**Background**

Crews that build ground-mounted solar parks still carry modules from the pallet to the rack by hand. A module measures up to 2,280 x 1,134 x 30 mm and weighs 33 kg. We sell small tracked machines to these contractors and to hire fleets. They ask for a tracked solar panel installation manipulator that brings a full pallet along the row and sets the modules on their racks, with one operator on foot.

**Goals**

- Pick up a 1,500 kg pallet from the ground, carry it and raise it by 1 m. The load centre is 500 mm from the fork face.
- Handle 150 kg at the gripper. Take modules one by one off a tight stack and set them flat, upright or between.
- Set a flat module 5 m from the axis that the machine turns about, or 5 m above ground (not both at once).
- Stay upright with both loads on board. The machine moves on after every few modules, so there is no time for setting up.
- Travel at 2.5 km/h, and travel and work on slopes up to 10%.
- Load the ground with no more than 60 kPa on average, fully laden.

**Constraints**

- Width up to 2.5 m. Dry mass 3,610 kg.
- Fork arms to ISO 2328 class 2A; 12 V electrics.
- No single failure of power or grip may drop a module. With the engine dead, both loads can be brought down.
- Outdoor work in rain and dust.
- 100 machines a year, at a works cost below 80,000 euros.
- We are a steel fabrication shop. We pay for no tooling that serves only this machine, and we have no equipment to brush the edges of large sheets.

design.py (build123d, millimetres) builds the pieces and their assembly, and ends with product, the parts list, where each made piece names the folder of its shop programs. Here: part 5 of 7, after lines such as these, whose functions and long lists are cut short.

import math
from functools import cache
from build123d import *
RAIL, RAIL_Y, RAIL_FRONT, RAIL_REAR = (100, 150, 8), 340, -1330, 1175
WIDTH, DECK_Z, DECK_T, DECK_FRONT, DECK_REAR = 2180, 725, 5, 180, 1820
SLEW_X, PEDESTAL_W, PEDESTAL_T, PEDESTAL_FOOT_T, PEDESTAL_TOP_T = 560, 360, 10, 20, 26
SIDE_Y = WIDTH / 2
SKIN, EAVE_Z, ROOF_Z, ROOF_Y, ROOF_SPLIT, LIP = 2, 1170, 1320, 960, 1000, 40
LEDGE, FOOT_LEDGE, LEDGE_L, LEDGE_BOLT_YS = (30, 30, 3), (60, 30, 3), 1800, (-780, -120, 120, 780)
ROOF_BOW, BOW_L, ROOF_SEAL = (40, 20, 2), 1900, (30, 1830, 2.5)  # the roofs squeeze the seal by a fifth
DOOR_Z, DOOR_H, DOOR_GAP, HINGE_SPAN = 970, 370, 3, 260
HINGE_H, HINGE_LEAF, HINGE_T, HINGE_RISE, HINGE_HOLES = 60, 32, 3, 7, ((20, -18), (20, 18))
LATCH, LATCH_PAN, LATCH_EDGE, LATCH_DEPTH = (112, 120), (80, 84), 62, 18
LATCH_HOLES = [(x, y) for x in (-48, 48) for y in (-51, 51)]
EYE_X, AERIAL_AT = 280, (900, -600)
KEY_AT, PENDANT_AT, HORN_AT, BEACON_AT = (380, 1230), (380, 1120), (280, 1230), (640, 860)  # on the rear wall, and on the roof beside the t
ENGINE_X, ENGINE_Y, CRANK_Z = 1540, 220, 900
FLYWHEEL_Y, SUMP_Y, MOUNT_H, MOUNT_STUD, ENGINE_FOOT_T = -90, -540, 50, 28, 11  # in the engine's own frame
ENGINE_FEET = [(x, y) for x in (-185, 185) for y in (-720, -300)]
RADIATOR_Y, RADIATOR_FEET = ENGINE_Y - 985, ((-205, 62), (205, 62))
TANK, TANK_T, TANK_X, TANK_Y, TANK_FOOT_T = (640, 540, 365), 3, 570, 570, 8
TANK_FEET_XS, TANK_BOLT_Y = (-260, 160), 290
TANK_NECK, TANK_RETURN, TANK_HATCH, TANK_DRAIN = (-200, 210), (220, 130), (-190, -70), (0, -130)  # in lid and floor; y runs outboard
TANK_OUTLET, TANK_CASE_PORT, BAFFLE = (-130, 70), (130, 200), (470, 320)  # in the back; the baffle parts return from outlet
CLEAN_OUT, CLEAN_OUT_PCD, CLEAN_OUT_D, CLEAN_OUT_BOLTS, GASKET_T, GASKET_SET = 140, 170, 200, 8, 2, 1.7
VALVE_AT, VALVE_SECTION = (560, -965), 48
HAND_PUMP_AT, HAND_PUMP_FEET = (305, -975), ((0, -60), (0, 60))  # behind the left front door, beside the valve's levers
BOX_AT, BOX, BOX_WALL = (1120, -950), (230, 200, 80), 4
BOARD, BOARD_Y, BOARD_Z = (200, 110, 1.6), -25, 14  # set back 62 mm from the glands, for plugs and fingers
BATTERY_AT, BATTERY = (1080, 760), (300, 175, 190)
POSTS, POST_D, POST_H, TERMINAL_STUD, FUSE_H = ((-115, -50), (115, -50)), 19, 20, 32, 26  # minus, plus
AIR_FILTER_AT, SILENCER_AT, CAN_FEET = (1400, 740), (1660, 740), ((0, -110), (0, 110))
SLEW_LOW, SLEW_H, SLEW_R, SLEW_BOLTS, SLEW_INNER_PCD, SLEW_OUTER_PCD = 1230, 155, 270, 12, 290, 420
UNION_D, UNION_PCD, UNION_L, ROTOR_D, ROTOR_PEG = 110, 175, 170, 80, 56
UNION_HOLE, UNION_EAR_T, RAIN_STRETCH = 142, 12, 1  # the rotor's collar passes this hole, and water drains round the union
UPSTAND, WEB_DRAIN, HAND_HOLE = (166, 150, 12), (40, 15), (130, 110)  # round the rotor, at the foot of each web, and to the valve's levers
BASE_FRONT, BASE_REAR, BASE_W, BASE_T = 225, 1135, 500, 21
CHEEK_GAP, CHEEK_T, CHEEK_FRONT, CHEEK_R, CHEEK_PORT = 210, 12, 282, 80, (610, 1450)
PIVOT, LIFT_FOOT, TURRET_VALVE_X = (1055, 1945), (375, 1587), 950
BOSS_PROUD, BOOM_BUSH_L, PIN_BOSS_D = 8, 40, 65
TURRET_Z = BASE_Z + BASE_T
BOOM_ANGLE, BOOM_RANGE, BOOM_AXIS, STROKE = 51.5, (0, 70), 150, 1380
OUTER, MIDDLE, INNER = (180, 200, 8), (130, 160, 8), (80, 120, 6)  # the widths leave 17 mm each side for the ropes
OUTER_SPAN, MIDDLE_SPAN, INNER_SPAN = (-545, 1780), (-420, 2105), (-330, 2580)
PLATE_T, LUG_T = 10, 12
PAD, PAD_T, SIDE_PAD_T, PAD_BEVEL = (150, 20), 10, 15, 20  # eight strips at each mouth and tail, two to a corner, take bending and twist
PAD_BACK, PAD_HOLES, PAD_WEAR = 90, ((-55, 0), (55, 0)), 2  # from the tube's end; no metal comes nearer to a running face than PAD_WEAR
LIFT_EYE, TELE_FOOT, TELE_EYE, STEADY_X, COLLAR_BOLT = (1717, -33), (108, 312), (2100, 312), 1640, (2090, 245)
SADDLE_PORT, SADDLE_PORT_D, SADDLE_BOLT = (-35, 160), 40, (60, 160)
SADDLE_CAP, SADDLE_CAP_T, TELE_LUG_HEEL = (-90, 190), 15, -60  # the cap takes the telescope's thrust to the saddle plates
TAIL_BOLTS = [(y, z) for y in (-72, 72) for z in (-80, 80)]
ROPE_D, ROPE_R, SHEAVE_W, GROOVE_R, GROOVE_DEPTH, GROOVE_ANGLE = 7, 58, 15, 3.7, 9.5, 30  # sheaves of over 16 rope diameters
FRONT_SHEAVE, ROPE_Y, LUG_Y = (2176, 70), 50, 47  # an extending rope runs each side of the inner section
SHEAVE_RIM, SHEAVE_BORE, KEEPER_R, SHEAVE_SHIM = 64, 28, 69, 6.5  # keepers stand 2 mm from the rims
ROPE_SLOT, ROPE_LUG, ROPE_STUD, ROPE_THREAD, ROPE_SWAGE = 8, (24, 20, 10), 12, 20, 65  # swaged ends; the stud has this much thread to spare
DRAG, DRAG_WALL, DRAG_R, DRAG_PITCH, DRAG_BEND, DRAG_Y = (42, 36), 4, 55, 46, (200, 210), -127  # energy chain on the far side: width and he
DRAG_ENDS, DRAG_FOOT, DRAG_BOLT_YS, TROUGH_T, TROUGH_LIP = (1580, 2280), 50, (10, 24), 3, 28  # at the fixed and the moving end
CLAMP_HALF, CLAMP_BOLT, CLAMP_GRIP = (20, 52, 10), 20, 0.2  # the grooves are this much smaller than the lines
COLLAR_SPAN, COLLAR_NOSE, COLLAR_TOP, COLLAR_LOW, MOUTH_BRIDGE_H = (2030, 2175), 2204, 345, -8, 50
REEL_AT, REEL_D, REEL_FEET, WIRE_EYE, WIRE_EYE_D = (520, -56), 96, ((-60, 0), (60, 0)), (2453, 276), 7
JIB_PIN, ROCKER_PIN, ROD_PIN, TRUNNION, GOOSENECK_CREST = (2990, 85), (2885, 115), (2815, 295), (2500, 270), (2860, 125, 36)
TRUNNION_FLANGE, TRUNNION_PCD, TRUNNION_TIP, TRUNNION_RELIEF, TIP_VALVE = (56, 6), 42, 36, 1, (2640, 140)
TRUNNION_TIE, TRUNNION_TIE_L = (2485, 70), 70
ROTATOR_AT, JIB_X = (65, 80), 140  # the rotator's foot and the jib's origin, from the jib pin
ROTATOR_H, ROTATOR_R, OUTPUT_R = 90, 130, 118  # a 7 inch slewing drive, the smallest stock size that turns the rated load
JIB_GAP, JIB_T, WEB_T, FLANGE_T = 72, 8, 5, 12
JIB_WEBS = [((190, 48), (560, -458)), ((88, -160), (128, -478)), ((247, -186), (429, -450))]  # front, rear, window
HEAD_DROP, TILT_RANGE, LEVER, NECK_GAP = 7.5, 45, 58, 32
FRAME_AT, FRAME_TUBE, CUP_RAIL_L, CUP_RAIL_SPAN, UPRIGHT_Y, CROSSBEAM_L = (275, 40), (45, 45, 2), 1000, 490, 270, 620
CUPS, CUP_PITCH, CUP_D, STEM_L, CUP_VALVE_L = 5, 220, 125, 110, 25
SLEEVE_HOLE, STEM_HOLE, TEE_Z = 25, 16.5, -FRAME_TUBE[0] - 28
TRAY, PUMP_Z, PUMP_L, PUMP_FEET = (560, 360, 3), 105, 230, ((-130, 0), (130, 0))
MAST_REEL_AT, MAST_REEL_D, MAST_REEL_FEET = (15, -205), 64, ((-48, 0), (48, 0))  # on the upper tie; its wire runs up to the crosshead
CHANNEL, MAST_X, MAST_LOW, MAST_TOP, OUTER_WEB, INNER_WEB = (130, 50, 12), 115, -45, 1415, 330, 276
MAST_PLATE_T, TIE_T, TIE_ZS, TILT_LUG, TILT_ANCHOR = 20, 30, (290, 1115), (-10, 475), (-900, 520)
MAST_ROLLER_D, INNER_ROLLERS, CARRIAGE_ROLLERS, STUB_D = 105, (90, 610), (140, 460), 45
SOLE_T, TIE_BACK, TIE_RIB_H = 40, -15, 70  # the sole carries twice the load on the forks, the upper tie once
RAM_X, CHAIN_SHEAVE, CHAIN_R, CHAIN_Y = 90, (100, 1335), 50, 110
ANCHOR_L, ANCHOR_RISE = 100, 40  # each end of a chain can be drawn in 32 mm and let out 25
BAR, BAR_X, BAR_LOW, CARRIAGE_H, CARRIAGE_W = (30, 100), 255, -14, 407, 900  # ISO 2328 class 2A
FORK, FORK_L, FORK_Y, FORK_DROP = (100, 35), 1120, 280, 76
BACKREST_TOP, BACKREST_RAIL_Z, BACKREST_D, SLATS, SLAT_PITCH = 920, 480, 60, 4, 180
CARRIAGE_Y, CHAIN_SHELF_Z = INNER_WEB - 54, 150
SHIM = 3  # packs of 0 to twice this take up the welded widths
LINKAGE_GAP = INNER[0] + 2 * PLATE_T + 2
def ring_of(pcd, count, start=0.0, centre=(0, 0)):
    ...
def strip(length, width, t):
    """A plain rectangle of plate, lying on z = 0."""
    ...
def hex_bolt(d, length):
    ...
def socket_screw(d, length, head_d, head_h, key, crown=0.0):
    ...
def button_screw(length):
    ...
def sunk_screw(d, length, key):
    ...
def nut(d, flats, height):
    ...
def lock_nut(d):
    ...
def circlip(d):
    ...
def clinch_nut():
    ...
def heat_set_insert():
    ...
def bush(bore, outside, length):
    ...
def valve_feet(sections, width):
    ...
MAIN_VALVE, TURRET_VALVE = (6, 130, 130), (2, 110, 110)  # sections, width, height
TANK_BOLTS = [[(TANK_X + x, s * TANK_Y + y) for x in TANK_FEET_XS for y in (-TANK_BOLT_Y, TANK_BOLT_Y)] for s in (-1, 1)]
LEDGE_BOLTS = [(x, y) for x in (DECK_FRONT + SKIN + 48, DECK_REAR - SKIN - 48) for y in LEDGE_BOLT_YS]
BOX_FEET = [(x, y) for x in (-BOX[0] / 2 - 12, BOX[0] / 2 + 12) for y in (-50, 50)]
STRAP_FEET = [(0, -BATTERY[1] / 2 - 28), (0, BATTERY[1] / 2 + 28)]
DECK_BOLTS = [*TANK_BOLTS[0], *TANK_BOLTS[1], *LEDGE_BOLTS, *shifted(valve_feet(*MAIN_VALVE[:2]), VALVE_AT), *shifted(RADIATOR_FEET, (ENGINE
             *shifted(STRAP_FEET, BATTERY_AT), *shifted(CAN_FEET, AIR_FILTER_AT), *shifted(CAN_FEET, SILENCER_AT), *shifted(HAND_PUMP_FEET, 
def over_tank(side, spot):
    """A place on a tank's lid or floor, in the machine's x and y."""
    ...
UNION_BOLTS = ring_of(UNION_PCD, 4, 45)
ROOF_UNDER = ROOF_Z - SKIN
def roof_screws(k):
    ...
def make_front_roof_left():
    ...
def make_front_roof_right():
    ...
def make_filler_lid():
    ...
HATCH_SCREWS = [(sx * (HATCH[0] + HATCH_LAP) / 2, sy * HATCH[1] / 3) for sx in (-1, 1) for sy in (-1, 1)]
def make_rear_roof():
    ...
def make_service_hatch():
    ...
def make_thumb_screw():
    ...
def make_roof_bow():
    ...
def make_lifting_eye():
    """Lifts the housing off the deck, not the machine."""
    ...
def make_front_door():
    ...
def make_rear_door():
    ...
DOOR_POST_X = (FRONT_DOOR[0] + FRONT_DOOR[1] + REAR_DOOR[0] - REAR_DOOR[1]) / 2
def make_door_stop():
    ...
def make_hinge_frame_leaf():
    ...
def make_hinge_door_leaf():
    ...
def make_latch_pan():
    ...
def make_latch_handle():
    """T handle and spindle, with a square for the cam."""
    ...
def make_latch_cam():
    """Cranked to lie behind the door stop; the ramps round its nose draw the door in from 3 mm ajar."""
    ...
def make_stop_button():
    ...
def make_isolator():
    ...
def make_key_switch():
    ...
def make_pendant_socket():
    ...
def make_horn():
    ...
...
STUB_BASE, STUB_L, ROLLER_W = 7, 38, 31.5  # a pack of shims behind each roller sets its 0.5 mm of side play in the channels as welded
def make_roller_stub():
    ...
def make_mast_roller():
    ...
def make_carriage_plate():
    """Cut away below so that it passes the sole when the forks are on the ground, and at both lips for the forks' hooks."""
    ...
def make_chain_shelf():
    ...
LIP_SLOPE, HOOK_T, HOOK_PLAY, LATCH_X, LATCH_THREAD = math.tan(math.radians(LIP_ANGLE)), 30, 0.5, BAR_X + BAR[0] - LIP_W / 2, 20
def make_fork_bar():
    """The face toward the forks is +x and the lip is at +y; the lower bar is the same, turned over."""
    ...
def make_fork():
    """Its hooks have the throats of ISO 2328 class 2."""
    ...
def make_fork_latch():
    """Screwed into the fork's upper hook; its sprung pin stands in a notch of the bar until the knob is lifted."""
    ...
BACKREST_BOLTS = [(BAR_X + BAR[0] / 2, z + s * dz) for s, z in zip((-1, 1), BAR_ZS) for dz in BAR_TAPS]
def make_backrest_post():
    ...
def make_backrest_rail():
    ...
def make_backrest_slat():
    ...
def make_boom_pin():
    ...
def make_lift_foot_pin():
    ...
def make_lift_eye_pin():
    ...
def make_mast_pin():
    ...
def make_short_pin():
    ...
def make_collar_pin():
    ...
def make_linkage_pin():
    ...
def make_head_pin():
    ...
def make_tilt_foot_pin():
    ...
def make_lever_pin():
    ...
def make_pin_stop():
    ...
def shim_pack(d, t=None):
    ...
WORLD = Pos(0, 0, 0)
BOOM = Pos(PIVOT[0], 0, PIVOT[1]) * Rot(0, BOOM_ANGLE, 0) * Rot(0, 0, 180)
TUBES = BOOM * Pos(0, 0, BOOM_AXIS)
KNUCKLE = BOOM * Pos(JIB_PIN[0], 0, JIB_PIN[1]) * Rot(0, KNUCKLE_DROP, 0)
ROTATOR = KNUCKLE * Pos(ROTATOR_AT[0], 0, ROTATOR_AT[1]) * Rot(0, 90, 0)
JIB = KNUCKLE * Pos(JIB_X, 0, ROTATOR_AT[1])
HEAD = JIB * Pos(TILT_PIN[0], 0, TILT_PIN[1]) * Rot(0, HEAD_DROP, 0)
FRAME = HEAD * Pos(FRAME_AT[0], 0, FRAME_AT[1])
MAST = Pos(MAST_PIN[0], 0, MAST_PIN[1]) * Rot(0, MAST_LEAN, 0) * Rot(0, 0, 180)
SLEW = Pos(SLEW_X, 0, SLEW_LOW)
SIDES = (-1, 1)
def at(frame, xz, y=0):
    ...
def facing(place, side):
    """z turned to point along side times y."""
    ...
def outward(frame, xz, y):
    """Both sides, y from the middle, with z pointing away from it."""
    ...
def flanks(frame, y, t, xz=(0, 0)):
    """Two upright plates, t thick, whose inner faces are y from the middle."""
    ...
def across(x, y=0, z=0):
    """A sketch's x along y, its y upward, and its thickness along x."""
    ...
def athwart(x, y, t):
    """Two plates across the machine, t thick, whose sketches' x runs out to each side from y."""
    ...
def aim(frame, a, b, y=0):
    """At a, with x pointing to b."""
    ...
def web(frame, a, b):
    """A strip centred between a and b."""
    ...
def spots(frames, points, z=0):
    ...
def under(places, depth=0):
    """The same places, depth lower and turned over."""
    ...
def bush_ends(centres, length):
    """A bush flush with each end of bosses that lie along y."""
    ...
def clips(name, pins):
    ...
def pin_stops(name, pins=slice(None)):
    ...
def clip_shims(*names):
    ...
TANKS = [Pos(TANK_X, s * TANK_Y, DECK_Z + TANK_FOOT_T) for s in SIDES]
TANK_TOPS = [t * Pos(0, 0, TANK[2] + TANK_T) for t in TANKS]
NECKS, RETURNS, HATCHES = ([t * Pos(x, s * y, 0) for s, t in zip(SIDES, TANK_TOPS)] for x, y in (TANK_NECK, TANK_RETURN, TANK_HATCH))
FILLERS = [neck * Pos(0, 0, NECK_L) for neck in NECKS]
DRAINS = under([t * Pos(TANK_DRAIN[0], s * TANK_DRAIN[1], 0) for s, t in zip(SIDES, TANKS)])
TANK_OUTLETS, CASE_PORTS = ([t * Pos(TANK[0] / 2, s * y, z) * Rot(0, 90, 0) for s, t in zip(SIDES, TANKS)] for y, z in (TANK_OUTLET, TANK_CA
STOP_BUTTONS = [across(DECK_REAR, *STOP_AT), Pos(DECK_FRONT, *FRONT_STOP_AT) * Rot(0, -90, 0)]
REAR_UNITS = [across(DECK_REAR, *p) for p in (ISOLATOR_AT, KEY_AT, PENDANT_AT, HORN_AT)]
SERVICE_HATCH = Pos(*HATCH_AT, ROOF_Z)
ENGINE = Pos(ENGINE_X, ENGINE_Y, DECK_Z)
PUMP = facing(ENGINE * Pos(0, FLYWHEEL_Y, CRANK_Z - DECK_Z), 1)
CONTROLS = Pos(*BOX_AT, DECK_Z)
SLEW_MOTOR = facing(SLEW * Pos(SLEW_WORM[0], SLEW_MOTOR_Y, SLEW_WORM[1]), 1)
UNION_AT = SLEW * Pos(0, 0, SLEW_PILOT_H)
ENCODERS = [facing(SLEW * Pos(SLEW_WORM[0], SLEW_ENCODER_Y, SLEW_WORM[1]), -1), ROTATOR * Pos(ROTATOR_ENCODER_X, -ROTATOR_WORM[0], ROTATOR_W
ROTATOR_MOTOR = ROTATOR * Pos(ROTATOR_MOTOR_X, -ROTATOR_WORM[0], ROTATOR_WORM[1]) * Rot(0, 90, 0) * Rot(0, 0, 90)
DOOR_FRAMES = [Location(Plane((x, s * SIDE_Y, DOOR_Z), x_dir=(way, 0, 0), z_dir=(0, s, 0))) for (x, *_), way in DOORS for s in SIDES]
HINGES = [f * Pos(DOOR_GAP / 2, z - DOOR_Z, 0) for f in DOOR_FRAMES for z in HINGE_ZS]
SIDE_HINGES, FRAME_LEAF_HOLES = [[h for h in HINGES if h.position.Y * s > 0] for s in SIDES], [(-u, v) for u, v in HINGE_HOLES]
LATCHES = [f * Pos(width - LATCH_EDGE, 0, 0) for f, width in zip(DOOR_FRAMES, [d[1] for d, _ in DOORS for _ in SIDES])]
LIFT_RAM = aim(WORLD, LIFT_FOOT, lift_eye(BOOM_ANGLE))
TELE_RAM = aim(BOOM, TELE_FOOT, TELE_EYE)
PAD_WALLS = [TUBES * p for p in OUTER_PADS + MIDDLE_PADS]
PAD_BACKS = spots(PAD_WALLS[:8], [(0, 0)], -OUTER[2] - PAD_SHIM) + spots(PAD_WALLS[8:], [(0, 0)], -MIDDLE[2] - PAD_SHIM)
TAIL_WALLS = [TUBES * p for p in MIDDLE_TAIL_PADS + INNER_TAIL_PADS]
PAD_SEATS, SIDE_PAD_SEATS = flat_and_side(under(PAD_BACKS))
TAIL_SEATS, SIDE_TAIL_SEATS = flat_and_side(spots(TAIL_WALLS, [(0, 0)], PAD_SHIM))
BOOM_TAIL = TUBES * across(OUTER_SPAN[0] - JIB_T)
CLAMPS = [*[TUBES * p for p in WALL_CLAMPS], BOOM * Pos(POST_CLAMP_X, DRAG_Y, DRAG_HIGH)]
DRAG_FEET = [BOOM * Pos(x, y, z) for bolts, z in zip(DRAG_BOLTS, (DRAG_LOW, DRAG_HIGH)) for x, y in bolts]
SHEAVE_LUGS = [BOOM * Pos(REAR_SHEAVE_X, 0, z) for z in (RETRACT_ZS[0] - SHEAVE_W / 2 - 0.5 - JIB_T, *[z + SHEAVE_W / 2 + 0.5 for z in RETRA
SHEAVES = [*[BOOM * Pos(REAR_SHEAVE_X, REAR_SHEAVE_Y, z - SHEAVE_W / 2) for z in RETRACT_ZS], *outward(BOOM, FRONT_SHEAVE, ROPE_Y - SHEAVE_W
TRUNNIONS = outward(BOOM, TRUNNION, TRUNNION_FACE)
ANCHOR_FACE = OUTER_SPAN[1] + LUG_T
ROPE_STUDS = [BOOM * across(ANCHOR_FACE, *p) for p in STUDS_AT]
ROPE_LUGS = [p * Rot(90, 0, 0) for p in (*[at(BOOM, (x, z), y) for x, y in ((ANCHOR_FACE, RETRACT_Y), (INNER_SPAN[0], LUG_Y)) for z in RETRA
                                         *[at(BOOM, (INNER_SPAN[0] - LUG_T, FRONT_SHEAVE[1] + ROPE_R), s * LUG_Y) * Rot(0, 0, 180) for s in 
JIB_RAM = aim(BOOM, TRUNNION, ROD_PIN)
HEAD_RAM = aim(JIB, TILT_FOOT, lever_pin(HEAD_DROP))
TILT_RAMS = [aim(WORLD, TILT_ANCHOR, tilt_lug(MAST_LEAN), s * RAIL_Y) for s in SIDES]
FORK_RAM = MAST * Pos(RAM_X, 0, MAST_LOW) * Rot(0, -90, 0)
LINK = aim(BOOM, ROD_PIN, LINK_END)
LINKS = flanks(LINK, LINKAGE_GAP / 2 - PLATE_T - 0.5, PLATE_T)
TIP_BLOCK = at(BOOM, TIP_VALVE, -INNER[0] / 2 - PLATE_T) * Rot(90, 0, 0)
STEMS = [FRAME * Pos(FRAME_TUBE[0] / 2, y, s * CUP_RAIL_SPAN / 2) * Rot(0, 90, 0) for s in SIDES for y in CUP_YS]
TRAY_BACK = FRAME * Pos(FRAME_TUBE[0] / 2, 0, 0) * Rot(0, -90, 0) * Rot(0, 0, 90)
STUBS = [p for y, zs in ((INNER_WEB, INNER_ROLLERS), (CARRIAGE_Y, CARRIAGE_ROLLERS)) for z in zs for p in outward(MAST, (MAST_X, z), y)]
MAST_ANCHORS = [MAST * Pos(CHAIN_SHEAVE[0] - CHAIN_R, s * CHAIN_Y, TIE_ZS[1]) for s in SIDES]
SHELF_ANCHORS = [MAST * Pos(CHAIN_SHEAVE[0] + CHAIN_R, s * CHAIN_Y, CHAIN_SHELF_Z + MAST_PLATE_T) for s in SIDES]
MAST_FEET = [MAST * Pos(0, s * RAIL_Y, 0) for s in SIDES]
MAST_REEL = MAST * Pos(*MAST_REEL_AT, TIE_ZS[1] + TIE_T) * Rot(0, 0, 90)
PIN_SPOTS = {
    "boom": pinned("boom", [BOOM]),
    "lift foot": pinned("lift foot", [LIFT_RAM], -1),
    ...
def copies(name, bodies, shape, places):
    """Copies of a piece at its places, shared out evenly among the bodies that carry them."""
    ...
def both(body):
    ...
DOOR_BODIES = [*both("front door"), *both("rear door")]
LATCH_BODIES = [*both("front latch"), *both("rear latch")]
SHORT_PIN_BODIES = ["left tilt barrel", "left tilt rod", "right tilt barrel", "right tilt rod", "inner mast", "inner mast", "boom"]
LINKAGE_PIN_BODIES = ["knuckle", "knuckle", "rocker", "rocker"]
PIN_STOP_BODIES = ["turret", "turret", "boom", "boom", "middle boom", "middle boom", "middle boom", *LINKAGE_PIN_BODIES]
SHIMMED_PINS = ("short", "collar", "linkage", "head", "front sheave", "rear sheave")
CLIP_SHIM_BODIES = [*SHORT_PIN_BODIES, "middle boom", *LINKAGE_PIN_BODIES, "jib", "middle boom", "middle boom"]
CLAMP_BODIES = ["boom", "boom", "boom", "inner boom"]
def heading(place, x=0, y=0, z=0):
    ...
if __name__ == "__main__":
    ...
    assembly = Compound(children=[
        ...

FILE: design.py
        *copies("Roof bow", "chassis", make_roof_bow(), Pos(ROOF_SPLIT, BOW_L / 2, ROOF_UNDER - SKIN - ROOF_BOW[1] / 2) * Rot(90, 0, 0)),  # Roof bow
        *copies("Roof seal", "chassis", strip(*ROOF_SEAL), Pos(ROOF_SPLIT, 0, ROOF_UNDER - SKIN)),  # Roof seal
        *copies("Door stop", "chassis", make_door_stop(), flanks(WORLD, SIDE_Y - SKIN - 3, 3, (DOOR_POST_X, DOOR_Z))),  # Door stop
        *copies("Lifting eye", "chassis", make_lifting_eye(), [Pos(EYE_X, s * (SIDE_Y + ROOF_Y) / 2, (EAVE_Z + ROOF_UNDER) / 2) * Rot(-s * math.degrees(math.atan2(ROOF_UNDER - EAVE_Z, SIDE_Y - ROOF_Y)), 0, 0) * across(0) for s in SIDES]),  # Lifting eye
        *copies("Housing bolt", "chassis", hex_bolt(8, 20), spots(WORLD, LEDGE_BOLTS, DECK_Z + LEDGE[2])),  # Housing bolt
        *copies("Deck nut", "chassis", lock_nut(8), under(spots(WORLD, DECK_BOLTS, DECK_Z), DECK_T)),  # Deck nut
        *copies("Front roof left", "chassis", make_front_roof_left(), Pos(0, 0, ROOF_UNDER)),  # Front roof left
        *copies("Front roof right", "chassis", make_front_roof_right(), Pos(0, 0, ROOF_UNDER)),  # Front roof right
        *copies("Rear roof", "chassis", make_rear_roof(), Pos(0, 0, ROOF_UNDER)),  # Rear roof
        *copies("Roof screw", "chassis", button_screw(10), spots(WORLD, roof_screws(0) + roof_screws(1), ROOF_Z)),  # Roof screw
        *copies("Filler lid", "chassis", make_filler_lid(), [Pos(*over_tank(s, TANK_NECK), ROOF_Z) for s in SIDES]),  # Filler lid
        *copies("Service hatch", "chassis", make_service_hatch(), SERVICE_HATCH),  # Service hatch
        *copies("Hatch nut", "chassis", clinch_nut(), under(spots(SERVICE_HATCH, HATCH_SCREWS), SKIN)),  # Hatch nut
        *copies("Thumb screw", "chassis", make_thumb_screw(), spots(SERVICE_HATCH, HATCH_SCREWS, SKIN)),  # Thumb screw
        *copies("Front door", DOOR_BODIES[:2], make_front_door(), [f * Pos(0, 0, -SKIN) for f in DOOR_FRAMES[:2]]),  # Front door
        *copies("Rear door", DOOR_BODIES[2:], make_rear_door(), [f * Pos(0, 0, -SKIN) for f in DOOR_FRAMES[2:]]),  # Rear door
        *copies("Door nut", DOOR_BODIES, clinch_nut(), [p for k, latch in enumerate(LATCHES) for p in under(spots(HINGES[2 * k:2 * k + 2], HINGE_HOLES) + spots(latch, LATCH_HOLES), SKIN)]),  # Door nut
        *copies("Hinge frame leaf", "chassis", make_hinge_frame_leaf(), HINGES),  # Hinge frame leaf
        *copies("Hinge door leaf", DOOR_BODIES, make_hinge_door_leaf(), HINGES),  # Hinge door leaf
        *copies("Frame leaf screw", "chassis", button_screw(8), spots(HINGES, FRAME_LEAF_HOLES, HINGE_T)),  # Frame leaf screw
        *copies("Door leaf screw", DOOR_BODIES, button_screw(8), spots(HINGES, HINGE_HOLES, HINGE_T)),  # Door leaf screw
        *copies("Latch pan", DOOR_BODIES, make_latch_pan(), LATCHES),  # Latch pan
        *copies("Latch handle", LATCH_BODIES, make_latch_handle(), LATCHES),  # Latch handle
        *copies("Latch cam", LATCH_BODIES, make_latch_cam(), LATCHES),  # Latch cam
        *copies("Cam screw", LATCH_BODIES, button_screw(8), under(LATCHES, LATCH_DEPTH + 5)),  # Cam screw
        *copies("Latch screw", DOOR_BODIES, button_screw(6), spots(LATCHES, LATCH_HOLES, 2)),  # Latch screw
        *copies("Stop button", "chassis", make_stop_button(), STOP_BUTTONS),  # Stop button
        *copies("Isolator", "chassis", make_isolator(), REAR_UNITS[0]),  # Isolator
        *copies("Key switch", "chassis", make_key_switch(), REAR_UNITS[1]),  # Key switch
        *copies("Pendant socket", "chassis", make_pendant_socket(), REAR_UNITS[2]),  # Pendant socket
        *copies("Horn", "chassis", make_horn(), REAR_UNITS[3]),  # Horn
        *copies("Panel nut", "chassis", nut(22, 28, 6), under(STOP_BUTTONS + REAR_UNITS, SKIN)),  # Panel nut
        *copies("Beacon", "chassis", make_beacon(), Pos(*BEACON_AT, ROOF_Z)),  # Beacon
        *copies("Beacon nut", "chassis", nut(22, 28, 6), under([Pos(*BEACON_AT, ROOF_UNDER)])),  # Beacon nut
        *copies("Aerial", "chassis", make_aerial(), Pos(*AERIAL_AT, ROOF_Z)),  # Aerial
        *copies("Aerial nut", "chassis", nut(16, 22, 5), under([Pos(*AERIAL_AT, ROOF_UNDER)])),  # Aerial nut
        # Power unit and controls
        *copies("Engine mount", "chassis", make_engine_mount(), spots(ENGINE, ENGINE_FEET)),  # Engine mount
        *copies("Mount nut", "chassis", lock_nut(10), under(spots(ENGINE, ENGINE_FEET), DECK_T)),  # Mount nut
        *copies("Engine", "chassis", make_engine(), ENGINE),  # Engine
        *copies("Engine bolt", "chassis", hex_bolt(10, 20), spots(ENGINE, ENGINE_FEET, MOUNT_H + ENGINE_FOOT_T)),  # Engine bolt
        *copies("Pump", "chassis", make_pump(), PUMP),  # Pump
        *copies("Pump bolt", "chassis", socket_screw(12, 35, 18, 12, 10), spots(PUMP, [(-73, 0), (73, 0)], 14)),  # Pump bolt
        *copies("Radiator", "chassis", make_radiator(), Pos(ENGINE_X, RADIATOR_Y, DECK_Z)),  # Radiator
        *copies("Air filter", "chassis", make_air_filter(), Pos(*AIR_FILTER_AT, DECK_Z)),  # Air filter
        *copies("Silencer", "chassis", make_silencer(), Pos(*SILENCER_AT, DECK_Z)),  # Silencer
        *copies("Foot bolt", "chassis", hex_bolt(8, 25), spots(Pos(ENGINE_X, RADIATOR_Y, DECK_Z), RADIATOR_FEET, 6) + spots([Pos(*p, DECK_Z) for p in (AIR_FILTER_AT, SILENCER_AT)], CAN_FEET, 6) + spots(Pos(*BATTERY_AT, DECK_Z), STRAP_FEET, SKIN)
                + spots(Pos(*HAND_PUMP_AT, DECK_Z), HAND_PUMP_FEET, 6)),  # Foot bolt
        *copies("Tank shell", "chassis", make_tank_shell(), [TANKS[0] * Rot(0, 0, 180), TANKS[1]]),  # Tank shell
        *copies("Tank front", "chassis", make_tank_front(), [t * across(-TANK[0] / 2) for t in TANKS]),  # Tank front
        *copies("Tank back", "chassis", make_tank_back(), [t * p for t, p in zip(TANKS, athwart(TANK[0] / 2 - TANK_T, 0, TANK_T))]),  # Tank back
        *copies("Tank lid", "chassis", make_tank_lid(), [TANK_TOPS[0] * Rot(180, 0, 0), TANK_TOPS[1] * Pos(0, 0, -TANK_T)]),  # Tank lid
        *copies("Tank foot", "chassis", make_tank_foot(), spots(TANKS, [(x, 0) for x in TANK_FEET_XS], -TANK_FOOT_T)),  # Tank foot
        *copies("Tank boss", "chassis", make_tank_boss(), [p for bosses in zip(FILLERS, RETURNS, TANK_OUTLETS, CASE_PORTS, DRAINS) for p in bosses]),  # Tank boss
        *copies("Tank baffle", "chassis", make_tank_baffle(), [t * Pos(TANK[0] / 2 - TANK_T - BAFFLE[0] / 2, TANK_T / 2, TANK_T + BAFFLE[1] / 2) * Rot(90, 0, 0) for t in TANKS]),  # Tank baffle
        *copies("Filler neck", "chassis", make_filler_neck(), NECKS),  # Filler neck
        *copies("Down pipe", "chassis", make_down_pipe(), under(RETURNS, TANK_T)),  # Down pipe
        *copies("Cover ring", "chassis", make_cover_ring(), HATCHES),  # Cover ring
        *copies("Cover gasket", "chassis", make_cover_gasket(), spots(HATCHES, [(0, 0)], PLATE_T + (GASKET_SET - GASKET_T) / 2)),  # Cover gasket
        *copies("Tank cover", "chassis", make_tank_cover(), spots(HATCHES, [(0, 0)], PLATE_T + GASKET_SET)),  # Tank cover
        *copies("Tank cover bolt", "chassis", hex_bolt(6, 16), spots(HATCHES, ring_of(CLEAN_OUT_PCD, CLEAN_OUT_BOLTS), PLATE_T + GASKET_SET + WEB_T)),  # Tank cover bolt
        *copies("Tank plug", "chassis", make_tank_plug(), spots([*DRAINS, CASE_PORTS[1]], [(0, 0)], BOSS_H)),  # Tank plug
        *copies("Tank bolt", "chassis", hex_bolt(8, 25), spots(WORLD, TANK_BOLTS[0] + TANK_BOLTS[1], DECK_Z + TANK_FOOT_T)),  # Tank bolt
        *copies("Filler cap", "chassis", make_filler_cap(), spots(FILLERS, [(0, 0)], BOSS_H)),  # Filler cap
        *copies("Return filter", "chassis", make_return_filter(), spots(RETURNS[0], [(0, 0)], BOSS_H)),  # Return filter
        *copies("Suction union", "chassis", make_suction_union(), spots(TANK_OUTLETS[0], [(0, 0)], BOSS_H)),  # Suction union
        *copies("Drain union", "chassis", make_drain_union(), spots(CASE_PORTS[0], [(0, 0)], BOSS_H)),  # Drain union
        *copies("Fuel cock", "chassis", make_fuel_cock(), spots(TANK_OUTLETS[1], [(0, 0)], BOSS_H)),  # Fuel cock
        *copies("Fuel union", "chassis", make_fuel_union(), spots(RETURNS[1], [(0, 0)], BOSS_H)),  # Fuel union
        *copies("Main valve", "chassis", make_main_valve(), Pos(*VALVE_AT, DECK_Z)),  # Main valve
        *copies("Valve bolt", "chassis", hex_bolt(8, 30), spots(Pos(*VALVE_AT, DECK_Z), valve_feet(*MAIN_VALVE[:2]), 10)),  # Valve bolt
        *copies("Hand pump", "chassis", make_hand_pump(), Pos(*HAND_PUMP_AT, DECK_Z)),  # Hand pump
        *copies("Battery", "chassis", make_battery(), Pos(*BATTERY_AT, DECK_Z)),  # Battery
        *copies("Earth terminal", "chassis", make_earth_terminal(), spots(Pos(*BATTERY_AT, DECK_Z), POSTS[:1], BATTERY[2])),  # Earth terminal

        *copies("Fused terminal", "chassis", make_fused_terminal(), spots(Pos(*BATTERY_AT, DECK_Z), POSTS[1:], BATTERY[2])),  # Fused terminal
        *copies("Battery strap", "chassis", make_battery_strap(), Pos(*BATTERY_AT, DECK_Z)),  # Battery strap
        *copies("Control box", "chassis", make_control_box(), CONTROLS),  # Control box
        *copies("Box bolt", "chassis", hex_bolt(5, 10), spots(CONTROLS, BOX_FEET, 5)),  # Box bolt
        *copies("Driver board", "chassis", make_driver_board(), CONTROLS * Pos(0, BOARD_Y, BOARD_Z)),  # Driver board
        *copies("Board screw", "chassis", socket_screw(3, 8, 5.5, 3, 2.5), spots(CONTROLS, BOARD_POSTS, BOARD_Z + BOARD[2])),  # Board screw
        *copies("Cable gland", "chassis", make_cable_gland(), [facing(CONTROLS * Pos(x, BOX[1] / 2, GLAND_Z), 1) for x in GLAND_XS]),  # Cable gland
        *copies("Control lid", "chassis", make_control_lid(), CONTROLS * Pos(0, 0, BOX[2])),  # Control lid
        *copies("Lid screw", "chassis", button_screw(12), spots(CONTROLS, LID_SCREWS, BOX[2] + BOX_WALL)),  # Lid screw
        # Slew drive and turret
        *copies("Union body", "chassis", make_union_body(), UNION_AT),  # Union body
        *copies("Union rotor", "turret", make_union_rotor(), UNION_AT),  # Union rotor
        *copies("Union bolt", "chassis", hex_bolt(10, 30), under(spots(UNION_AT, UNION_BOLTS, UNION_SEAT), UNION_EAR_T)),  # Union bolt
        *copies("Slew housing", "chassis", make_slew_housing(), SLEW),  # Slew housing
        *copies("Slew ring", "turret", make_slew_ring(), SLEW),  # Slew ring
        *copies("Slew worm", "slew worm", make_slew_worm(), SLEW_MOTOR),  # Slew worm
        *copies("Slew motor", "chassis", make_slew_motor(), SLEW_MOTOR),  # Slew motor
        *copies("Slew motor shaft", "slew worm", make_slew_motor_shaft(), SLEW_MOTOR),  # Slew motor shaft
        *copies("Slew motor screw", "chassis", socket_screw(10, 25, 16, 10, 8), spots(SLEW_MOTOR, ring_of(SLEW_MOTOR_BOLTS, 2), 12)),  # Slew motor screw
        *copies("Worm encoder", ["chassis", "knuckle"], make_worm_encoder(), ENCODERS),  # Worm encoder
        *copies("Race screw", "chassis", socket_screw(16, 120, 24, 16, 14), spots(SLEW, ring_of(SLEW_INNER_PCD, SLEW_BOLTS, 15), 100)),  # Race screw
        *copies("Turret base", "turret", make_turret_base(), SLEW * Pos(0, 0, SLEW_H + BASE_T) * Rot(180, 0, 0)),  # Turret base
        *copies("Turret cheek", "turret", make_turret_cheek(), flanks(WORLD, CHEEK_GAP / 2, CHEEK_T)),  # Turret cheek
        *copies("Turret front web", "turret", make_turret_front_web(), across(CHEEK_FRONT + 12, 0, TURRET_Z + 55)),  # Turret front web
        *copies("Turret rear web", "turret", make_turret_rear_web(), across(BASE_REAR - 32, 0, TURRET_Z + 160)),  # Turret rear web
        *copies("Upstand", "turret", make_upstand(), Pos(SLEW_X, 0, TURRET_Z)),  # Upstand
        *copies("Rain collar", "turret", make_rain_collar(), Pos(SLEW_X, 0, TURRET_Z + UPSTAND[2])),  # Rain collar
        *copies("Access plug", "turret", make_port_plug(), Pos(SLEW_X, SLEW_INNER_PCD / 2, TURRET_Z)),  # Access plug
        *copies("Pivot boss", "turret", make_pivot_boss(), outward(WORLD, PIVOT, CHEEK_GAP / 2)),  # Pivot boss
        *copies("Pin boss", "turret", make_pin_boss(), outward(WORLD, LIFT_FOOT, CHEEK_GAP / 2)),  # Pin boss
        *copies("Turret bolt", "turret", hex_bolt(16, 45), spots(SLEW, ring_of(SLEW_OUTER_PCD, SLEW_BOLTS, 15), SLEW_H + BASE_T)),  # Turret bolt
        *copies("Rotor bolt", "turret", socket_screw(10, 12, 16, 10, 8), UNION_AT * Pos(-ROTOR_PEG, 0, ROTOR_COLLAR)),  # Rotor bolt
        *copies("Turret valve", "turret", make_turret_valve(), Pos(TURRET_VALVE_X, -15, TURRET_Z)),  # Turret valve
        *copies("Turret valve bolt", "turret", hex_bolt(8, 25), spots(Pos(TURRET_VALVE_X, -15, TURRET_Z), valve_feet(*TURRET_VALVE[:2]), 10)),  # Turret valve bolt
        # Boom
        *copies("Lift barrel", "lift barrel", make_lift_barrel(), LIFT_RAM),  # Lift barrel
        *copies("Lift rod", "lift rod", make_lift_rod(), LIFT_RAM),  # Lift rod
        *copies("Outer boom", "boom", make_outer_boom(), TUBES),  # Outer boom
        *copies("Boom tail cap", "boom", make_boom_tail_cap(), BOOM_TAIL),  # Boom tail cap
        *copies("Tail cover", "boom", make_tail_cover(), BOOM_TAIL * Pos(0, 0, -TROUGH_T)),  # Tail cover
        *copies("Tail cover bolt", "boom", hex_bolt(6, 10), under(spots(BOOM_TAIL, TAIL_BOLTS), TROUGH_T)),  # Tail cover bolt
        *copies("Saddle plate", "boom", make_saddle_plate(), flanks(BOOM, OUTER[0] / 2, PLATE_T)),  # Saddle plate
        *copies("Saddle cap", "boom", make_saddle_cap(), at(BOOM, (sum(SADDLE_CAP) / 2, OUTER_TOP))),  # Saddle cap
        *copies("Port plug", "boom", make_port_plug(), outward(BOOM, SADDLE_PORT, OUTER[0] / 2 + PLATE_T)),  # Port plug
        *copies("Saddle bolt", "boom", hex_bolt(8, 10), outward(BOOM, SADDLE_BOLT, OUTER[0] / 2 + PLATE_T)),  # Saddle bolt
        *copies("Boom boss", "boom", make_boom_boss(), outward(BOOM, (0, 0), BOOM_BOSS_SPAN / 2 - BOOM_BUSH_L)),  # Boom boss
        *copies("Boom bush", "boom", bush(50, 55, BOOM_BUSH_L), bush_ends([BOOM], BOOM_BOSS_SPAN)),  # Boom bush
        *copies("Telescope lug", "boom", make_telescope_lug(), flanks(BOOM, 16, LUG_T, TELE_FOOT)),  # Telescope lug
        *copies("Outer collar", "boom", make_outer_collar(), flanks(BOOM, OUTER[0] / 2, PLATE_T)),  # Outer collar
        *copies("Collar boss", "boom", make_collar_boss(), outward(BOOM, LIFT_EYE, OUTER[0] / 2)),  # Collar boss
        *copies("Collar bolt", ["boom", "middle boom"], hex_bolt(8, 10), outward(BOOM, OUTER_GREASE, OUTER[0] / 2 + PLATE_T) + outward(BOOM, MIDDLE_GREASE, MIDDLE[0] / 2 + PLATE_T)),  # Collar bolt
        *copies("Collar bridge", "boom", make_collar_bridge(), BOOM * across(OUTER_SPAN[1] - LUG_T)),  # Collar bridge
        *copies("Rope anchor", "boom", make_rope_anchor(), BOOM * across(OUTER_SPAN[1])),  # Rope anchor
        *copies("Anchor bolt", "boom", hex_bolt(10, 25), spots(BOOM * across(ANCHOR_FACE), ANCHOR_BOLTS)),  # Anchor bolt
        *copies("Rope stud", "boom", make_rope_stud(), ROPE_STUDS),  # Rope stud
        *copies("Rope nut", "boom", lock_nut(ROPE_STUD), under(ROPE_STUDS, 2 * LUG_T)),  # Rope nut
        *copies("Rope lock nut", "boom", nut(ROPE_STUD, 18, 6), ROPE_STUDS),  # Rope lock nut
        *copies("Rope lug", ["boom", "inner boom", "inner boom"], make_rope_lug(), ROPE_LUGS),  # Rope lug
        *copies("Wear pad", ["boom", "middle boom"], make_wear_pad(), PAD_SEATS),  # Wear pad
        *copies("Side pad", ["boom", "middle boom"], make_side_pad(), SIDE_PAD_SEATS),  # Side pad
        *copies("Pad insert", ["boom", "middle boom"], heat_set_insert(), pad_screws(PAD_BACKS)),  # Pad insert
        *copies("Pad shim", ["boom", "middle boom"], make_pad_shim(), PAD_BACKS),  # Pad shim
        *copies("Pad screw", ["boom", "middle boom"], socket_screw(6, 16, 10, 6, 5), pad_screws(PAD_WALLS)),  # Pad screw
        *copies("Line clamp", CLAMP_BODIES, make_line_clamp(), [p for clamp in CLAMPS for p in (clamp, *under([clamp], -2 * CLAMP_HALF[2]))]),  # Line clamp
        *copies("Clamp bolt", CLAMP_BODIES, hex_bolt(5, 25), spots(CLAMPS, CLAMP_HOLES, 2 * CLAMP_HALF[2])),  # Clamp bolt
        *copies("Chain trough", "boom", make_chain_trough(), BOOM),  # Chain trough
        *copies("Energy chain", "boom", make_energy_chain(), BOOM),  # Energy chain
        *copies("Chain end", "inner boom", make_chain_end(), BOOM),  # Chain end
        *copies("Chain bolt", ["boom", "inner boom"], hex_bolt(6, 16), spots(DRAG_FEET, [(0, 0)], DRAG_WALL)),  # Chain bolt
        *copies("Chain nut", ["boom", "inner boom"], lock_nut(6), under(DRAG_FEET[:2], TROUGH_T) + under(DRAG_FEET[2:], WEB_T)),  # Chain nut
        *copies("Boom sensor", "boom", make_boom_sensor(), TUBES * REEL_SEAT),  # Boom sensor
        *copies("Sensor bolt", "boom", hex_bolt(6, 10), spots(TUBES * REEL_SEAT, REEL_FEET, 4)),  # Sensor bolt
        *copies("Telescope rod", "middle boom", make_telescope_rod(), TELE_RAM),  # Telescope rod
        *copies("Telescope barrel", "boom", make_telescope_barrel(), TELE_RAM),  # Telescope barrel
        *copies("Steady screw", "boom", socket_screw(16, 25, 24, 16, 14), outward(TELE_RAM, (STEADY_AT, 0), STEADY_HALF)),  # Steady screw
        *copies("Middle boom", "middle boom", make_middle_boom(), TUBES),  # Middle boom
        *copies("Middle collar", "middle boom", make_middle_collar(), flanks(BOOM, MIDDLE[0] / 2, PLATE_T)),  # Middle collar
        *copies("Collar tie", "middle boom", make_collar_tie(), [at(BOOM, p) for p in ((MIDDLE_SPAN[1] + 30, BOOM_AXIS + MIDDLE[1] / 2 - 4), (FRONT_SHEAVE[0], FRONT_SHEAVE[1] - SHEAVE_RIM - 2 - JIB_T))]),  # Collar tie
        *copies("Mouth bridge", "middle boom", make_mouth_bridge(), TUBES * across(MIDDLE_SPAN[1] - LUG_T, 0, -(MIDDLE[1] + MOUTH_BRIDGE_H) / 2)),  # Mouth bridge
        *copies("Collar spacer", "middle boom", make_collar_spacer(), facing(at(BOOM, COLLAR_BOLT, -MIDDLE[0] / 2), 1)),  # Collar spacer
        *copies("Spacer bolt", "middle boom", hex_bolt(10, 25), outward(BOOM, COLLAR_BOLT, MIDDLE[0] / 2 + PLATE_T)),  # Spacer bolt
        *copies("Carrier arm", "middle boom", make_carrier_arm(), BOOM),  # Carrier arm
        *copies("Sheave lug", "middle boom", make_sheave_lug(), SHEAVE_LUGS),  # Sheave lug
        *copies("Rope sheave", "middle boom", make_rope_sheave(), SHEAVES),  # Rope sheave
        *copies("Sheave bush", "middle boom", bush(25, SHEAVE_BORE, SHEAVE_W), SHEAVES),  # Sheave bush
        *copies("Sheave washer", "middle boom", shim_pack(25, SHEAVE_SHIM), outward(BOOM, FRONT_SHEAVE, ROPE_Y + SHEAVE_W / 2 + 0.5)),  # Sheave washer
        *copies("Keeper bolt", "middle boom", hex_bolt(6, 20), spots(SHEAVE_LUGS[2], KEEPERS, JIB_T) + under(spots(SHEAVE_LUGS[0], KEEPERS))),  # Keeper bolt
        *copies("Sheave spacer", "middle boom", make_sheave_spacer(), facing(at(BOOM, FRONT_SHEAVE, SHEAVE_W / 2 + 0.25 - ROPE_Y), 1)),  # Sheave spacer
        *copies("Tail pad", ["middle boom", "inner boom"], make_tail_pad(), TAIL_SEATS),  # Tail pad
        *copies("Tail side pad", ["middle boom", "inner boom"], make_tail_side_pad(), SIDE_TAIL_SEATS),  # Tail side pad
        *copies("Tail shim", ["middle boom", "inner boom"], make_pad_shim(), TAIL_WALLS),  # Tail shim
        *copies("Tail pad screw", ["middle boom", "inner boom"], sunk_screw(6, 20, 4), spots(TAIL_SEATS, PAD_HOLES, PAD_T - PAD_WEAR)),  # Tail pad screw
        *copies("Tail side screw", ["middle boom", "inner boom"], sunk_screw(6, 25, 4), spots(SIDE_TAIL_SEATS, PAD_HOLES, SIDE_PAD_T - PAD_WEAR)),  # Tail side screw
        *copies("Inner boom", "inner boom", make_inner_boom(), TUBES),  # Inner boom
        *copies("Inner anchor", "inner boom", make_inner_anchor(), TUBES * across(INNER_SPAN[0] - LUG_T)),  # Inner anchor
        *copies("Hose post", "inner boom", make_hose_post(), BOOM),  # Hose post
        *copies("Gooseneck plate", "inner boom", make_gooseneck_plate(), flanks(BOOM, INNER[0] / 2, PLATE_T)),  # Gooseneck plate
        *copies("Gooseneck web", "inner boom", make_gooseneck_web(), [web(BOOM, (INNER_SPAN[1] + 5, a), (INNER_SPAN[1] + 240, b)) for a, b in ((99, 88), (195, 158))]),  # Gooseneck web
        *copies("Gooseneck boss", "inner boom", make_gooseneck_boss(), [facing(at(BOOM, p, -(LINKAGE_GAP - 1) / 2), 1) for p in (JIB_PIN, ROCKER_PIN)]),  # Gooseneck boss
        *copies("Gooseneck bush", "inner boom", bush(25, 28, 25), bush_ends([at(BOOM, p) for p in (JIB_PIN, ROCKER_PIN)], LINKAGE_GAP - 1)),  # Gooseneck bush
        *copies("Trunnion plate", "inner boom", make_trunnion_plate(), flanks(BOOM, INNER[0] / 2 + PLATE_T, LUG_T)),  # Trunnion plate
        *copies("Trunnion tie", "inner boom", make_trunnion_tie(), at(BOOM, TRUNNION_TIE)),  # Trunnion tie
        *copies("Trunnion pin", "inner boom", make_trunnion_pin(), TRUNNIONS),  # Trunnion pin
        *copies("Trunnion bolt", "inner boom", hex_bolt(6, 16), spots(TRUNNIONS, ring_of(TRUNNION_PCD, 4), TRUNNION_FLANGE[1])),  # Trunnion bolt
        *copies("Tip valve", "inner boom", make_tip_valve(), TIP_BLOCK),  # Tip valve
        *copies("Tip valve screw", "inner boom", socket_screw(8, 50, 13, 8, 6), spots(TIP_BLOCK, TIP_VALVE_FEET, 40)),  # Tip valve screw
        # Knuckle and rotator
        *copies("Jib barrel", "jib barrel", make_jib_barrel(), JIB_RAM),  # Jib barrel
        *copies("Jib rod", "jib rod", make_jib_rod(), JIB_RAM),  # Jib rod
        *copies("Rocker", "rocker", make_rocker(), flanks(aim(BOOM, ROCKER_PIN, ROD_PIN), LINKAGE_GAP / 2, PLATE_T)),  # Rocker
        *copies("Link", "link", make_link(), LINKS),  # Link
        *copies("Link bush", "link", bush(25, 28, 10), spots(LINKS, [(0, 0), (LINK_L, 0)])),  # Link bush
        *copies("Link spacer", "link", make_link_spacer(), facing(LINK * Pos(LINK_L, -LINKAGE_GAP / 2 + PLATE_T + 1, 0), 1)),  # Link spacer
        *copies("Knuckle plate", "knuckle", make_knuckle_plate(), flanks(KNUCKLE, LINKAGE_GAP / 2, PLATE_T)),  # Knuckle plate
        *copies("Knuckle web", "knuckle", make_knuckle_web(), KNUCKLE * Pos(ROTATOR_AT[0] - FLANGE_T - 55, 0, 125)),  # Knuckle web
        *copies("Knuckle flange", "knuckle", make_knuckle_flange(), ROTATOR * Pos(0, 0, -FLANGE_T)),  # Knuckle flange
        *copies("Rotator housing", "knuckle", make_rotator_housing(), ROTATOR),  # Rotator housing
        *copies("Rotator wheel", "jib", make_rotator_wheel(), ROTATOR),  # Rotator wheel
        *copies("Rotator worm", "rotator worm", make_rotator_worm(), ROTATOR_MOTOR),  # Rotator worm
        *copies("Rotator motor", "knuckle", make_rotator_motor(), ROTATOR_MOTOR),  # Rotator motor
        *copies("Rotator motor shaft", "rotator worm", make_rotator_motor_shaft(), ROTATOR_MOTOR),  # Rotator motor shaft
        *copies("Rotator motor screw", "knuckle", socket_screw(10, 25, 16, 10, 8), spots(ROTATOR_MOTOR, ring_of(ROTATOR_MOTOR_BOLTS, 2), 12)),  # Rotator motor screw
        *copies("Rotator bolt", "knuckle", hex_bolt(12, 30), under(spots(ROTATOR, ROTATOR_HOLES), FLANGE_T)),  # Rotator bolt
        # Jib and head
        *copies("Jib flange", "jib", make_jib_flange(), ROTATOR * Pos(0, 0, ROTATOR_H + FLANGE_T) * Rot(180, 0, 0)),  # Jib flange
        *copies("Jib bolt", "jib", hex_bolt(12, 30), spots(ROTATOR, OUTPUT_HOLES, ROTATOR_H + FLANGE_T)),  # Jib bolt
        *copies("Jib plate", "jib", make_jib_plate(), flanks(JIB, JIB_GAP / 2, JIB_T)),  # Jib plate
        *copies("Jib front web", "jib", make_jib_front_web(), web(JIB, *JIB_WEBS[0])),  # Jib front web
        *copies("Jib short web", "jib", make_jib_short_web(), [web(JIB, *ends) for ends in JIB_WEBS[1:]]),  # Jib short web
        *copies("Head barrel", "head barrel", make_head_barrel(), HEAD_RAM),  # Head barrel
        *copies("Head rod", "head rod", make_head_rod(), HEAD_RAM),  # Head rod
        *copies("Neck plate", "head", make_neck_plate(), flanks(HEAD, NECK_GAP / 2, PLATE_T)),  # Neck plate
        *copies("Neck boss", "head", make_neck_boss(), facing(HEAD * Pos(0, -(JIB_GAP - 1) / 2, 0), 1)),  # Neck boss
        *copies("Neck bush", "head", bush(25, 28, 25), bush_ends([HEAD], JIB_GAP - 1)),  # Neck bush
        *copies("Crossbeam", "head", make_crossbeam(), FRAME * Pos(-FRAME_TUBE[0], CROSSBEAM_L / 2, 0) * Rot(90, 0, 0)),  # Crossbeam
        *copies("Frame upright", "head", make_frame_upright(), [FRAME * Pos(0, s * UPRIGHT_Y, (FRAME_TUBE[0] - CUP_RAIL_SPAN) / 2) for s in SIDES]),  # Frame upright
        *copies("Cup rail", "head", make_cup_rail(), [FRAME * Pos(0, CUP_RAIL_L / 2, s * CUP_RAIL_SPAN / 2) * Rot(90, 0, 0) for s in SIDES]),  # Cup rail
        *copies("Stem sleeve", "head", make_stem_sleeve(), under(STEMS)),  # Stem sleeve
        *copies("Tube plug", "head", make_tube_plug(), [p for s in SIDES for p in outward(FRAME, (0, s * CUP_RAIL_SPAN / 2), CUP_RAIL_L / 2)]),  # Tube plug
        *copies("Crossbeam plug", "head", make_crossbeam_plug(), outward(FRAME, (-FRAME_TUBE[0], 0), CROSSBEAM_L / 2)),  # Crossbeam plug
        *copies("Pump tray", "head", make_pump_tray(), TRAY_BACK * Pos(0, 0, -TRAY[2])),  # Pump tray
        *copies("Vacuum unit", "head", make_vacuum_unit(), [TRAY_BACK * Pos(0, s * PUMP_Z, 0) for s in SIDES]),  # Vacuum unit
        *copies("Vacuum unit bolt", "head", hex_bolt(6, 16), spots(TRAY_BACK, PUMP_BOLTS, 5)),  # Vacuum unit bolt
        *copies("Vacuum unit nut", "head", lock_nut(6), under(spots(TRAY_BACK, PUMP_BOLTS), TRAY[2])),  # Vacuum unit nut
        *copies("Cup stem", "head", make_cup_stem(), STEMS),  # Cup stem
        *copies("Blanking plug", "head", make_blanking_plug(), [facing(STEMS[k] * Pos(0, 0, TEE_Z), s) for k, s in ((CUPS - 2, 1), (CUPS + 1, -1))]),  # Blanking plug
        *copies("Stem nut", "head", nut(16, 24, 8), under(STEMS, FRAME_TUBE[0])),  # Stem nut
        *copies("Cup valve", "head", make_cup_valve(), spots(STEMS, [(0, 0)], STEM_L)),  # Cup valve
        *copies("Suction cup", "head", make_suction_cup(), spots(STEMS, [(0, 0)], STEM_L + CUP_VALVE_L)),  # Suction cup
        # Mast and forks
        *copies("Mast channel", "mast", make_mast_channel(), [MAST * Pos(MAST_X, s * OUTER_WEB, MAST_LOW) * Rot(0, 0, 90 + 90 * s) for s in SIDES]),  # Mast channel
        *copies("Inner channel", "inner mast", make_inner_channel(), [MAST * Pos(MAST_X, s * INNER_WEB, INNER_LOW) * Rot(0, 0, 90 + 90 * s) for s in SIDES]),  # Inner channel
        *copies("Mast sole", "mast", make_mast_sole(), MAST * Pos(0, 0, MAST_LOW - SOLE_T)),  # Mast sole

        *copies("Lower tie", "mast", make_lower_tie(), MAST * Pos(0, 0, TIE_ZS[0])),  # Lower tie
        *copies("Upper tie", "mast", make_upper_tie(), MAST * Pos(0, 0, TIE_ZS[1])),  # Upper tie
        *copies("Tie rib", "mast", make_tie_rib(), MAST * across(TIE_BACK, 0, TIE_ZS[1] + TIE_T)),  # Tie rib
        *copies("Mast sensor", "mast", make_mast_sensor(), MAST_REEL),  # Mast sensor
        *copies("Mast sensor bolt", "mast", hex_bolt(6, 45), spots(MAST_REEL, MAST_REEL_FEET, 4)),  # Mast sensor bolt
        *copies("Mast sensor nut", "mast", lock_nut(6), under(spots(MAST_REEL, MAST_REEL_FEET), TIE_T)),  # Mast sensor nut
        *copies("Ram bracket", "mast", make_ram_bracket(), MAST * Pos(0, 0, TIE_ZS[1] - MAST_PLATE_T)),  # Ram bracket
        *copies("Bracket bolt", "mast", hex_bolt(16, 45), under(spots(MAST, BRACKET_BOLTS, TIE_ZS[1]), MAST_PLATE_T)),  # Bracket bolt
        *copies("Mast foot lug", "mast", make_mast_foot_lug(), flanks(MAST, OUTER_WEB, MAST_PLATE_T)),  # Mast foot lug
        *copies("Mast boss", "mast", make_mast_boss(), outward(MAST, (0, 0), RAIL_Y - MAST_BOSS_L / 2)),  # Mast boss
        *copies("Mast bush", "mast", bush(35, 39, 30), bush_ends(MAST_FEET, MAST_BOSS_L)),  # Mast bush
        *copies("Mast tilt lug", "mast", make_mast_tilt_lug(), flanks(MAST, OUTER_WEB, MAST_PLATE_T)),  # Mast tilt lug
        *copies("Tilt barrel", both("tilt barrel"), make_tilt_barrel(), TILT_RAMS),  # Tilt barrel
        *copies("Tilt rod", both("tilt rod"), make_tilt_rod(), TILT_RAMS),  # Tilt rod
        *copies("Fork barrel", "mast", make_fork_barrel(), FORK_RAM),  # Fork barrel
        *copies("Fork rod", "inner mast", make_fork_rod(), FORK_RAM),  # Fork rod
        *copies("Sole bolt", "mast", hex_bolt(16, 65), under([MAST * Pos(RAM_X, 0, MAST_LOW)], SOLE_T)),  # Sole bolt
        *copies("Ram bolt", "inner mast", hex_bolt(16, 45), MAST * Pos(RAM_X, 0, CROSSHEAD_Z + MAST_PLATE_T)),  # Ram bolt
        *copies("Crosshead", "inner mast", make_crosshead(), MAST * Pos(0, 0, CROSSHEAD_Z)),  # Crosshead
        *copies("Inner tie", "inner mast", make_inner_tie(), MAST * across(MAST_BACK - LUG_T, 0, 180)),  # Inner tie
        *copies("Chain lug", "inner mast", make_chain_lug(), [p for s in SIDES for p in flanks(at(MAST, CHAIN_SHEAVE, s * CHAIN_Y), 16, LUG_T)]),  # Chain lug
        *copies("Chain sheave", "inner mast", make_chain_sheave(), outward(MAST, CHAIN_SHEAVE, CHAIN_Y)),  # Chain sheave
        *copies("Chain anchor", ["mast", "carriage"], make_chain_anchor(), spots(MAST_ANCHORS + SHELF_ANCHORS, [(0, 0)], ANCHOR_RISE)),  # Chain anchor
        *copies("Anchor nut", ["mast", "carriage"], nut(16, 24, 14.8), under(MAST_ANCHORS + SHELF_ANCHORS, MAST_PLATE_T)),  # Anchor nut
        *copies("Anchor lock nut", ["mast", "carriage"], nut(16, 24, 8), MAST_ANCHORS + SHELF_ANCHORS),  # Anchor lock nut
        *copies("Roller stub", ["inner mast", "carriage"], make_roller_stub(), STUBS),  # Roller stub
        *copies("Roller shim", ["inner mast", "carriage"], shim_pack(STUB_D), spots(STUBS, [(0, 0)], STUB_BASE)),  # Roller shim
        *copies("Mast roller", ["inner mast", "carriage"], make_mast_roller(), spots(STUBS, [(0, 0)], STUB_BASE + SHIM)),  # Mast roller
        *copies("Carriage plate", "carriage", make_carriage_plate(), flanks(MAST, CARRIAGE_Y - MAST_PLATE_T, MAST_PLATE_T)),  # Carriage plate
        *copies("Chain shelf", "carriage", make_chain_shelf(), MAST * Pos(0, 0, CHAIN_SHELF_Z)),  # Chain shelf
        *copies("Fork bar", "carriage", make_fork_bar(), [facing(MAST * Pos(BAR_X + BAR[0] / 2, s * CARRIAGE_W / 2, z), -s) for s, z in zip(SIDES, BAR_ZS)]),  # Fork bar
        *copies("Fork", "carriage", make_fork(), [MAST * Pos(0, s * FORK_Y, 0) * Rot(90, 0, 0) for s in SIDES]),  # Fork
        *copies("Fork latch", "carriage", make_fork_latch(), [MAST * Pos(LATCH_X, s * FORK_Y, BAR_TOP + HOOK_T) for s in SIDES]),  # Fork latch
        *copies("Backrest post", "carriage", make_backrest_post(), flanks(MAST, CARRIAGE_W / 2, PLATE_T)),  # Backrest post
        *copies("Backrest rail", "carriage", make_backrest_rail(), [MAST * Pos(BAR_X - 8 + BACKREST_D / 2, 0, z) for z in (BACKREST_RAIL_Z, BACKREST_TOP - PLATE_T)]),  # Backrest rail
        *copies("Backrest slat", "carriage", make_backrest_slat(), [MAST * across(BAR_X + 26, (k - (SLATS - 1) / 2) * SLAT_PITCH, (BACKREST_RAIL_Z + BACKREST_TOP) / 2) for k in range(SLATS)]),  # Backrest slat
        *copies("Backrest bolt", "carriage", hex_bolt(12, 30), [p for bolt in BACKREST_BOLTS for p in outward(MAST, bolt, CARRIAGE_W / 2 + PLATE_T)]),  # Backrest bolt
        # Pins and their circlips
        *copies("Boom pin", "turret", make_boom_pin(), PIN_SPOTS["boom"]),  # Boom pin
        *copies("Boom circlip", "turret", circlip(50), clips("boom", PIN_SPOTS["boom"])),  # Boom circlip
        *copies("Lift foot pin", "turret", make_lift_foot_pin(), PIN_SPOTS["lift foot"]),  # Lift foot pin
        *copies("Lift foot circlip", "turret", circlip(35), clips("lift foot", PIN_SPOTS["lift foot"])),  # Lift foot circlip
        *copies("Lift eye pin", "boom", make_lift_eye_pin(), PIN_SPOTS["lift eye"]),  # Lift eye pin
        *copies("Lift eye circlip", "boom", circlip(35), clips("lift eye", PIN_SPOTS["lift eye"])),  # Lift eye circlip
        *copies("Mast pin", "chassis", make_mast_pin(), PIN_SPOTS["mast"]),  # Mast pin
        *copies("Mast circlip", "chassis", circlip(35), clips("mast", PIN_SPOTS["mast"])),  # Mast circlip
        *copies("Short pin", SHORT_PIN_BODIES, make_short_pin(), PIN_SPOTS["short"]),  # Short pin
        *copies("Short circlip", SHORT_PIN_BODIES, circlip(25), clips("short", PIN_SPOTS["short"])),  # Short circlip
        *copies("Collar pin", "middle boom", make_collar_pin(), PIN_SPOTS["collar"]),  # Collar pin
        *copies("Collar circlip", "middle boom", circlip(25), clips("collar", PIN_SPOTS["collar"])),  # Collar circlip
        *copies("Linkage pin", LINKAGE_PIN_BODIES, make_linkage_pin(), PIN_SPOTS["linkage"]),  # Linkage pin
        *copies("Linkage circlip", LINKAGE_PIN_BODIES, circlip(25), clips("linkage", PIN_SPOTS["linkage"])),  # Linkage circlip
        *copies("Head pin", "jib", make_head_pin(), PIN_SPOTS["head"]),  # Head pin
        *copies("Head circlip", "jib", circlip(25), clips("head", PIN_SPOTS["head"])),  # Head circlip
        *copies("Tilt foot pin", "jib", make_tilt_foot_pin(), PIN_SPOTS["tilt foot"]),  # Tilt foot pin
        *copies("Tilt foot circlip", "jib", circlip(20), clips("tilt foot", PIN_SPOTS["tilt foot"])),  # Tilt foot circlip
        *copies("Lever pin", "head", make_lever_pin(), PIN_SPOTS["lever"]),  # Lever pin
        *copies("Lever circlip", "head", circlip(20), clips("lever", PIN_SPOTS["lever"])),  # Lever circlip
        *copies("Front sheave pin", "middle boom", make_collar_pin(), PIN_SPOTS["front sheave"]),  # Front sheave pin
        *copies("Front sheave circlip", "middle boom", circlip(25), clips("front sheave", PIN_SPOTS["front sheave"])),  # Front sheave circlip
        *copies("Rear sheave pin", "middle boom", make_short_pin(), PIN_SPOTS["rear sheave"]),  # Rear sheave pin
        *copies("Rear sheave circlip", "middle boom", circlip(25), clips("rear sheave", PIN_SPOTS["rear sheave"])),  # Rear sheave circlip
        *copies("Pin stop", PIN_STOP_BODIES, make_pin_stop(), [*pin_stops("boom"), *pin_stops("lift foot"), *pin_stops("lift eye"), *pin_stops("short", slice(6, 7)), *[p for name in ("collar", "front sheave", "rear sheave", "linkage") for p in pin_stops(name)]]),  # Pin stop
        *copies("Mast pin stop", ["chassis", "inner mast"], make_pin_stop(), pin_stops("mast") + pin_stops("short", slice(4, 6))),  # Mast pin stop
        *copies("Jib pin stop", ["jib", "jib", "head"], make_pin_stop(), [p for name in ("head", "tilt foot", "lever") for p in pin_stops(name)]),  # Jib pin stop
        *copies("Boom shim", "turret", shim_pack(50), outward(BOOM, (0, 0), CHEEK_GAP / 2 - SHIM) + clip_shims("boom")),  # Boom shim
        *copies("Pin shim", ["turret", "boom"], shim_pack(35), clip_shims("lift foot", "lift eye")),  # Pin shim
        *copies("Mast shim", "chassis", shim_pack(35), [p for foot in MAST_FEET for p in outward(foot, (0, 0), RAIL[0] / 2 - SHIM)] + clip_shims("mast")),  # Mast shim
        *copies("Clip shim", CLIP_SHIM_BODIES, shim_pack(25), clip_shims(*SHIMMED_PINS)),  # Clip shim
        *copies("Small shim", ["jib", "head"], shim_pack(20), clip_shims("tilt foot", "lever")),  # Small shim
    ])

    X, Y, Z = (1, 0, 0), (0, 1, 0), (0, 0, 1)
    AHEAD, BELOW = (-1, 0, 0), (0, 0, -1)
    OUT_OF_BOOM, OVER_BOOM, UP_MAST, BEFORE_MAST = heading(BOOM, x=1), heading(BOOM, z=1), heading(MAST, z=1), heading(MAST, x=1)
    BEHIND_MAST, UNDER_BOOM, JIB_AHEAD = heading(MAST, x=-1), heading(BOOM, z=-1), heading(JIB, x=1)
    HANDS = [("left", 1, -1), ("right", 2, 1)]  # name, number of the copy, side
